Subject: T-slot nuts for our machine tables

Hello,

We supply clamping kits to machine shops and need a T-slot nut of our own. It slides along the slot of a machine table and anchors a clamping stud, which holds a clamp, vice or fixture down. We expect to sell 20,000 a year in one size.

The tables have 14 mm slots to DIN 650, open at the ends. Below the 14 mm throat the slot widens to between 23 and 25 mm, over a height of 9 to 11 mm. Its floor lies 23 mm or more below the table face. The studs are M12 x 1.75, right hand, class 8.8, with chamfered tips. Buyers order by standard, so the nut must gauge to DIN 508 for this slot and thread.

A tightened stud pulls about 37 kN. The nut must also pass a 67 kN proof pull. If someone overtightens, the stud should break before the nut's thread strips.

Users fit the nuts by hand, often with fine chips still in the slot. The nut must slide freely, must not turn with the stud, and must stay at least 2 mm below the table face when clamped. A stud screwed in by hand must not come out underneath and push against the slot floor, because that can break the table. The nuts are handled without gloves, get wet with coolant and must not rust in the box before first use.

They will be made by a machine shop that specialises in clamping parts. It machines one piece at a time, and its saw takes shaped sections only in lengths of at least four times their width.

Regards,
Purchasing, workholding

**Design reasoning**

**What the slot and the stud demand**

The standard settles the envelope: neck 13.5 to 13.7 mm wide, head 21.5 to 22.0 mm square and 7.5 to 8.0 mm high, whole nut 16 mm high. My choices are where to sit within those limits, the steel, the route through the shop and a way to stop the stud.

There are three load cases:
- 37 kN upward in normal use.
- 67 kN upward on proof.
- An overtightened stud. A class 8.8 M12 stud breaks at about 84.3 mm² x 800 N/mm² = 67 kN, so the thread must hold well above that.

**1. A full-length T that enters from the slot's end**

The nut is one solid block: a wide head under the lips and a neck up the throat. The real alternative is a nut that drops in through the throat and turns to lock. It is outside the standard form, and its head can be only about 13.6 mm wide one way. With the same shoulder depth it would bear on 2 x 3.65 x 13.6 = 99 mm².

The square head bears on 2 x 3.65 x 21.4 = 156 mm², so the pressure in use is 37,000 / 156 = 237 N/mm² instead of about 373. The slots are open at the ends, so the nut can slide in, though not past a clamp already in place.

**2. Play that lets it slide but not turn**

The neck is 13.6 mm wide, the middle of its band, which leaves 0.2 mm each side in the throat. It runs the full 21.8 mm length, so the nut can turn only about one degree (0.4 / 21.8) before its corners meet the walls.

The head is 21.9 mm wide, 0.55 mm clear each side in the narrowest slot. It is 7.8 mm high, 1.2 mm less than the lowest head room. Both lower edges have 2 mm chamfers at 45 degrees, because chips collect in the slot's bottom corners.

**3. Shoulders that seat flat**

A sharp corner between neck and shoulder would raise the stress there and invite cracks in hardening. A large radius would hold the lip off the shoulder. I use R0.2, equal to the side play, so a square lip clears it when the nut is centred.

**4. Steel that survives the proof pull**

The section through the hole is the critical one. Each lip pushes down about 8.8 mm from the centre, while each half of the thread pulls up at about 3.5 mm, so the lever is 5.3 mm. Beside the thread 9.8 mm of metal remains, 16 mm high:

33,500 N x 5.3 mm / (9.8 x 16² / 6 mm³) = about 425 N/mm² on proof, and about 235 in use.

The thread's notches add to this. I estimate 530 N/mm² on proof with them, still to be tested.

Bright C45 bar as drawn yields at roughly 400 to 500 N/mm², so it could take a permanent set at the notches. Quenched and tempered to about 30 HRC it yields at about 700.

**5. Enough thread to outlast the stud**

The M12 x 1.75 thread is cut 13.5 mm deep from the top. The 90 degree countersink is 12.8 mm across and takes 1.3 mm of that down to the core, so about 12.2 mm is fully formed.

The shear cylinder is π x 12 x 12.2 = 460 mm², of which about 0.7 is metal at the loosest fit. At a shear strength of about 570 N/mm², and with a quarter taken off because the thin neck can spread, the thread strips at about 138 kN. That is twice the stud's breaking load.

The countersink stays inside the neck, so that no feather edge is left. At 12.8 mm it leaves 0.4 mm to each side face, of which the edge rounding takes 0.3.

**6. Stopping the stud inside the nut**

A tapped through hole would let the stud reach the slot floor and jack the nut against the lips. There are two ways to prevent that:
- **A blind hole.** Only 2.5 mm of steel lies below the thread, and the point of an ordinary 10.2 mm drill is about 3 mm long, so it would break through. A shorter thread would make room, but the hole would still trap chips and coolant.
- **A through core hole with the tap stopped short.** The 10.2 mm hole runs right through, and the last 2.5 mm, about 1.4 turns, has no full thread. Chips fall out and the stud jams on the unfinished turns.

I take the second. The underside countersink is 11 mm across and only 0.4 mm deep. It removes the burr and leaves 2.1 mm of the stop intact.

**7. Flat bar, not drawn T-section**

Sawing nuts from a ready-drawn T-section would save the milling. But this shop can saw such a section only in lengths of about 88 mm or more, and the nut is 21.8 mm long. So I start from bright flat bar, 22 x 16 mm. Its width and height already fall within the standard, which leaves the neck, shoulders and lower chamfers to mill.

**Making it**

1. Saw the blank to 21.8 mm. A tolerance of 0.2 mm either way stays inside the standard, so the ends stay as sawn.
2. Mill both sides of the neck and the shoulders, and break their edges. The head height of 7.8 mm leaves room for the general tolerance of 0.2 mm.
3. In the same holding, drill, countersink and tap, so that the hole is centred on the neck. The neck wall beside the thread is only 0.8 mm. A short-lead tap, set to depth, forms the stop.
4. Turn the piece over, grip the neck, mill the lower chamfers and deburr the core hole.
5. Quench and temper to about 30 HRC. The side play absorbs small distortions, so nothing is ground.
6. Tumble. The long outer edges end at R0.3 and the end edges at R0.2.
7. Oil, gauge and pack. There is no plating, so the thread needs no allowance for it.

There are no bought parts.

**Putting it to use**

The factory assembles nothing. The user brushes the slot clean, slides the nut in from the end with its neck up, and screws the stud in by hand until it stops. Then the clamp, washer and upper nut go on. Tightening lifts the nut until both shoulders press under the lips.

**Check against the brief**

- **DIN 508 gauging:** met by the drawn sizes; neck width, head width and thread depth are gauged on the finished nuts.
- **37 kN in use:** met by calculation, about 235 N/mm², or an estimated 290 with the thread's notches, against a yield of about 700.
- **67 kN proof:** to be tested; the estimate is 530 N/mm².
- **Stud breaks first:** met by calculation, 67 kN against about 138 kN.
- **Slides freely, does not turn:** met, with 0.2 mm side play and about one degree of turn. Sliding over chips is to be tested.
- **2 mm below the table face:** met. The thinnest lips are 23 - 11 = 12 mm and the neck rises 8.2 mm above the shoulders, which leaves 3.8 mm.
- **Stud stays inside:** to be tested with chamfered tips.
- **Safe to handle:** met; the outer edges are rounded and both ends of the hole are countersunk.
- **No rust in the box:** to be tested. Coolant will wash the oil off in use, so users must re-oil.
- **20,000 a year:** to be tested on a first batch; the route uses bar stock and standard cutters.

The weak spots that remain:
- The stop resists a hand, not a wrench. A stud with a plain point longer than about 2 mm would also stand out underneath. Either could load the slot floor, so the user instructions must forbid a wrench on the stud, and the buyer has yet to confirm the length of the studs' points.
- The neck wall is thin, so an off-centre hole weakens it quickly and can use up the narrow land round the countersink.
- If the nut leans against one wall of the throat, or its neck is at the upper limit of 13.7 mm, a truly square lip can catch the root radius before the shoulder seats. Unless the buyer can confirm that the lips' lower edges are broken, the root needs an undercut instead of the radius.
- Cast-iron lips will usually suffer before the nut does. This stays open: we must ask the buyer what pull the tables' lips are rated for, and set a tightening torque from it before release.

design.py (build123d, millimetres) builds the pieces and their assembly, and ends with product, the parts list, where each made piece names the folder of its shop programs. Its other words: order: each copy with the way it comes from, and how far; part_of: the larger machine; yearly: how many are made in a year; spec: the ratings, loads, sizes and flows of such a product; tolerances: datums, sizes and fits that matter, by piece.

FILE: design.py
"""T-slot nut DIN 508, M12 for a 14 mm slot, class 10, bright."""

from build123d import *


# Neck and head mate with a T-slot 14 to DIN 650
SLOT = 14
NECK_W = SLOT - 0.4  # DIN 508 a, slot -0.3/-0.5
BAR_W = 22  # bright bar, h11
HEAD_W = BAR_W - 0.1  # DIN 508 e, 22 0/-0.5: the bar's sides as they come
LENGTH = 21.8  # DIN 508 e, 22 0/-0.5: as sawn
HEIGHT = 16  # DIN 508 h: the height of the bright bar, h11
HEAD_H = 7.8  # DIN 508 k, 0/-0.5
CHAMFER = 2  # both lower edges, 45 degrees
ROOT_R = 0.2  # within the side play, so that square lips seat on the shoulders
EDGE_R = 0.3  # long outer edges, broken and tumbled
END_R = 0.2  # edges of the sawn ends, as tumbled

# The thread takes a clamping stud: ISO metric M12-6H, right hand
THREAD_D = 12
PITCH = 1.75
CORE_D = 10.2
THREAD_L = 13.5  # full thread; the unfinished turns below it stop the stud short of the slot's floor
SINK_D = 12.8  # stops short of the edges of the neck, so that no feather edge is left
EXIT_SINK_D = 11  # deburrs the core hole and leaves the stop whole
SINK_ANGLE = 90

TEST_FORCE = 67000  # N, the proof load of DIN 508; a class 8.8 stud pulls about 37000 in use


def make_nut():
    with BuildPart() as nut:
        with BuildSketch(Plane.YZ) as section:
            Rectangle(HEAD_W, HEAD_H, align=(Align.CENTER, Align.MIN))
            chamfer(section.vertices().group_by(Axis.Y)[0], CHAMFER)
            fillet(section.vertices(), EDGE_R)
            RectangleRounded(NECK_W, HEIGHT, EDGE_R, align=(Align.CENTER, Align.MIN))
            shoulders = section.vertices().filter_by_position(Axis.Y, HEAD_H - ROOT_R, HEAD_H + ROOT_R)
            fillet(shoulders.sort_by(Axis.X)[1:-1], ROOT_R)
        extrude(amount=LENGTH / 2, both=True)
        fillet(nut.faces().filter_by(Axis.X).edges(), END_R)
        with Locations(Plane.XY.offset(HEIGHT)):
            CounterSinkHole(THREAD_D / 2, SINK_D / 2, THREAD_L, SINK_ANGLE)
        with Locations(-Plane.XY):  # the core hole runs through
            CounterSinkHole(CORE_D / 2, EXIT_SINK_D / 2, counter_sink_angle=SINK_ANGLE)
    return nut.part


if __name__ == "__main__":
    assembly = Compound(children=[
        Location((0, 0, 0)) * make_nut(),  # T-slot nut-1
    ])

product = {
    "name": "T-slot nut DIN 508 M12 x 14",
    "yearly": 20000,
    "part_of": "machine table",
    "pieces": {
        "T-slot nut": {  # quenched and tempered to class 10, 30 HRC
            "folder": "nut", "material": "steel C45", "finish": "bright steel",
            "threads": [{"male": False, "d": THREAD_D, "pitch": PITCH,
                         "from": [0, 0, HEIGHT], "to": [0, 0, HEIGHT - THREAD_L]}],
        },
    },
    "order": [{"put": ["T-slot nut-1"]}],
    "tolerances": {"T-slot nut": {
        "general": "ISO 2768-mK",
        # Shoulders, the head's side at the fixed jaw, and the end at the stop
        "datums": [[0, HEAD_W / 2 - 1, HEAD_H], [0, HEAD_W / 2, HEAD_H / 2], [LENGTH / 2, 0, HEIGHT - 2]],
        "features": [
            {"at": [0, -HEAD_W / 2, HEAD_H / 2], "place": 0.1},  # head 21.8 to 22.0
            *[{"at": [0, side * NECK_W / 2, HEIGHT - 2], "place": 0.05} for side in (1, -1)],  # neck 13.5 to 13.7
            {"at": [0, 0, HEAD_H], "d": THREAD_D, "position": 0.1},
        ],
    }},
    "spec": {
        "size": [LENGTH, HEAD_W, HEIGHT],
        "grams": 36,  # with the ridges of the thread
        "mates": [["T-slot nut-1", f"T-nut {SLOT}"], ["T-slot nut-1", f"M{THREAD_D}"]],
        "loads": [{"on": "T-slot nut-1", "newtons": TEST_FORCE, "way": [0, 0, 1], "at": [0, 0, HEAD_H]}],
    },
}
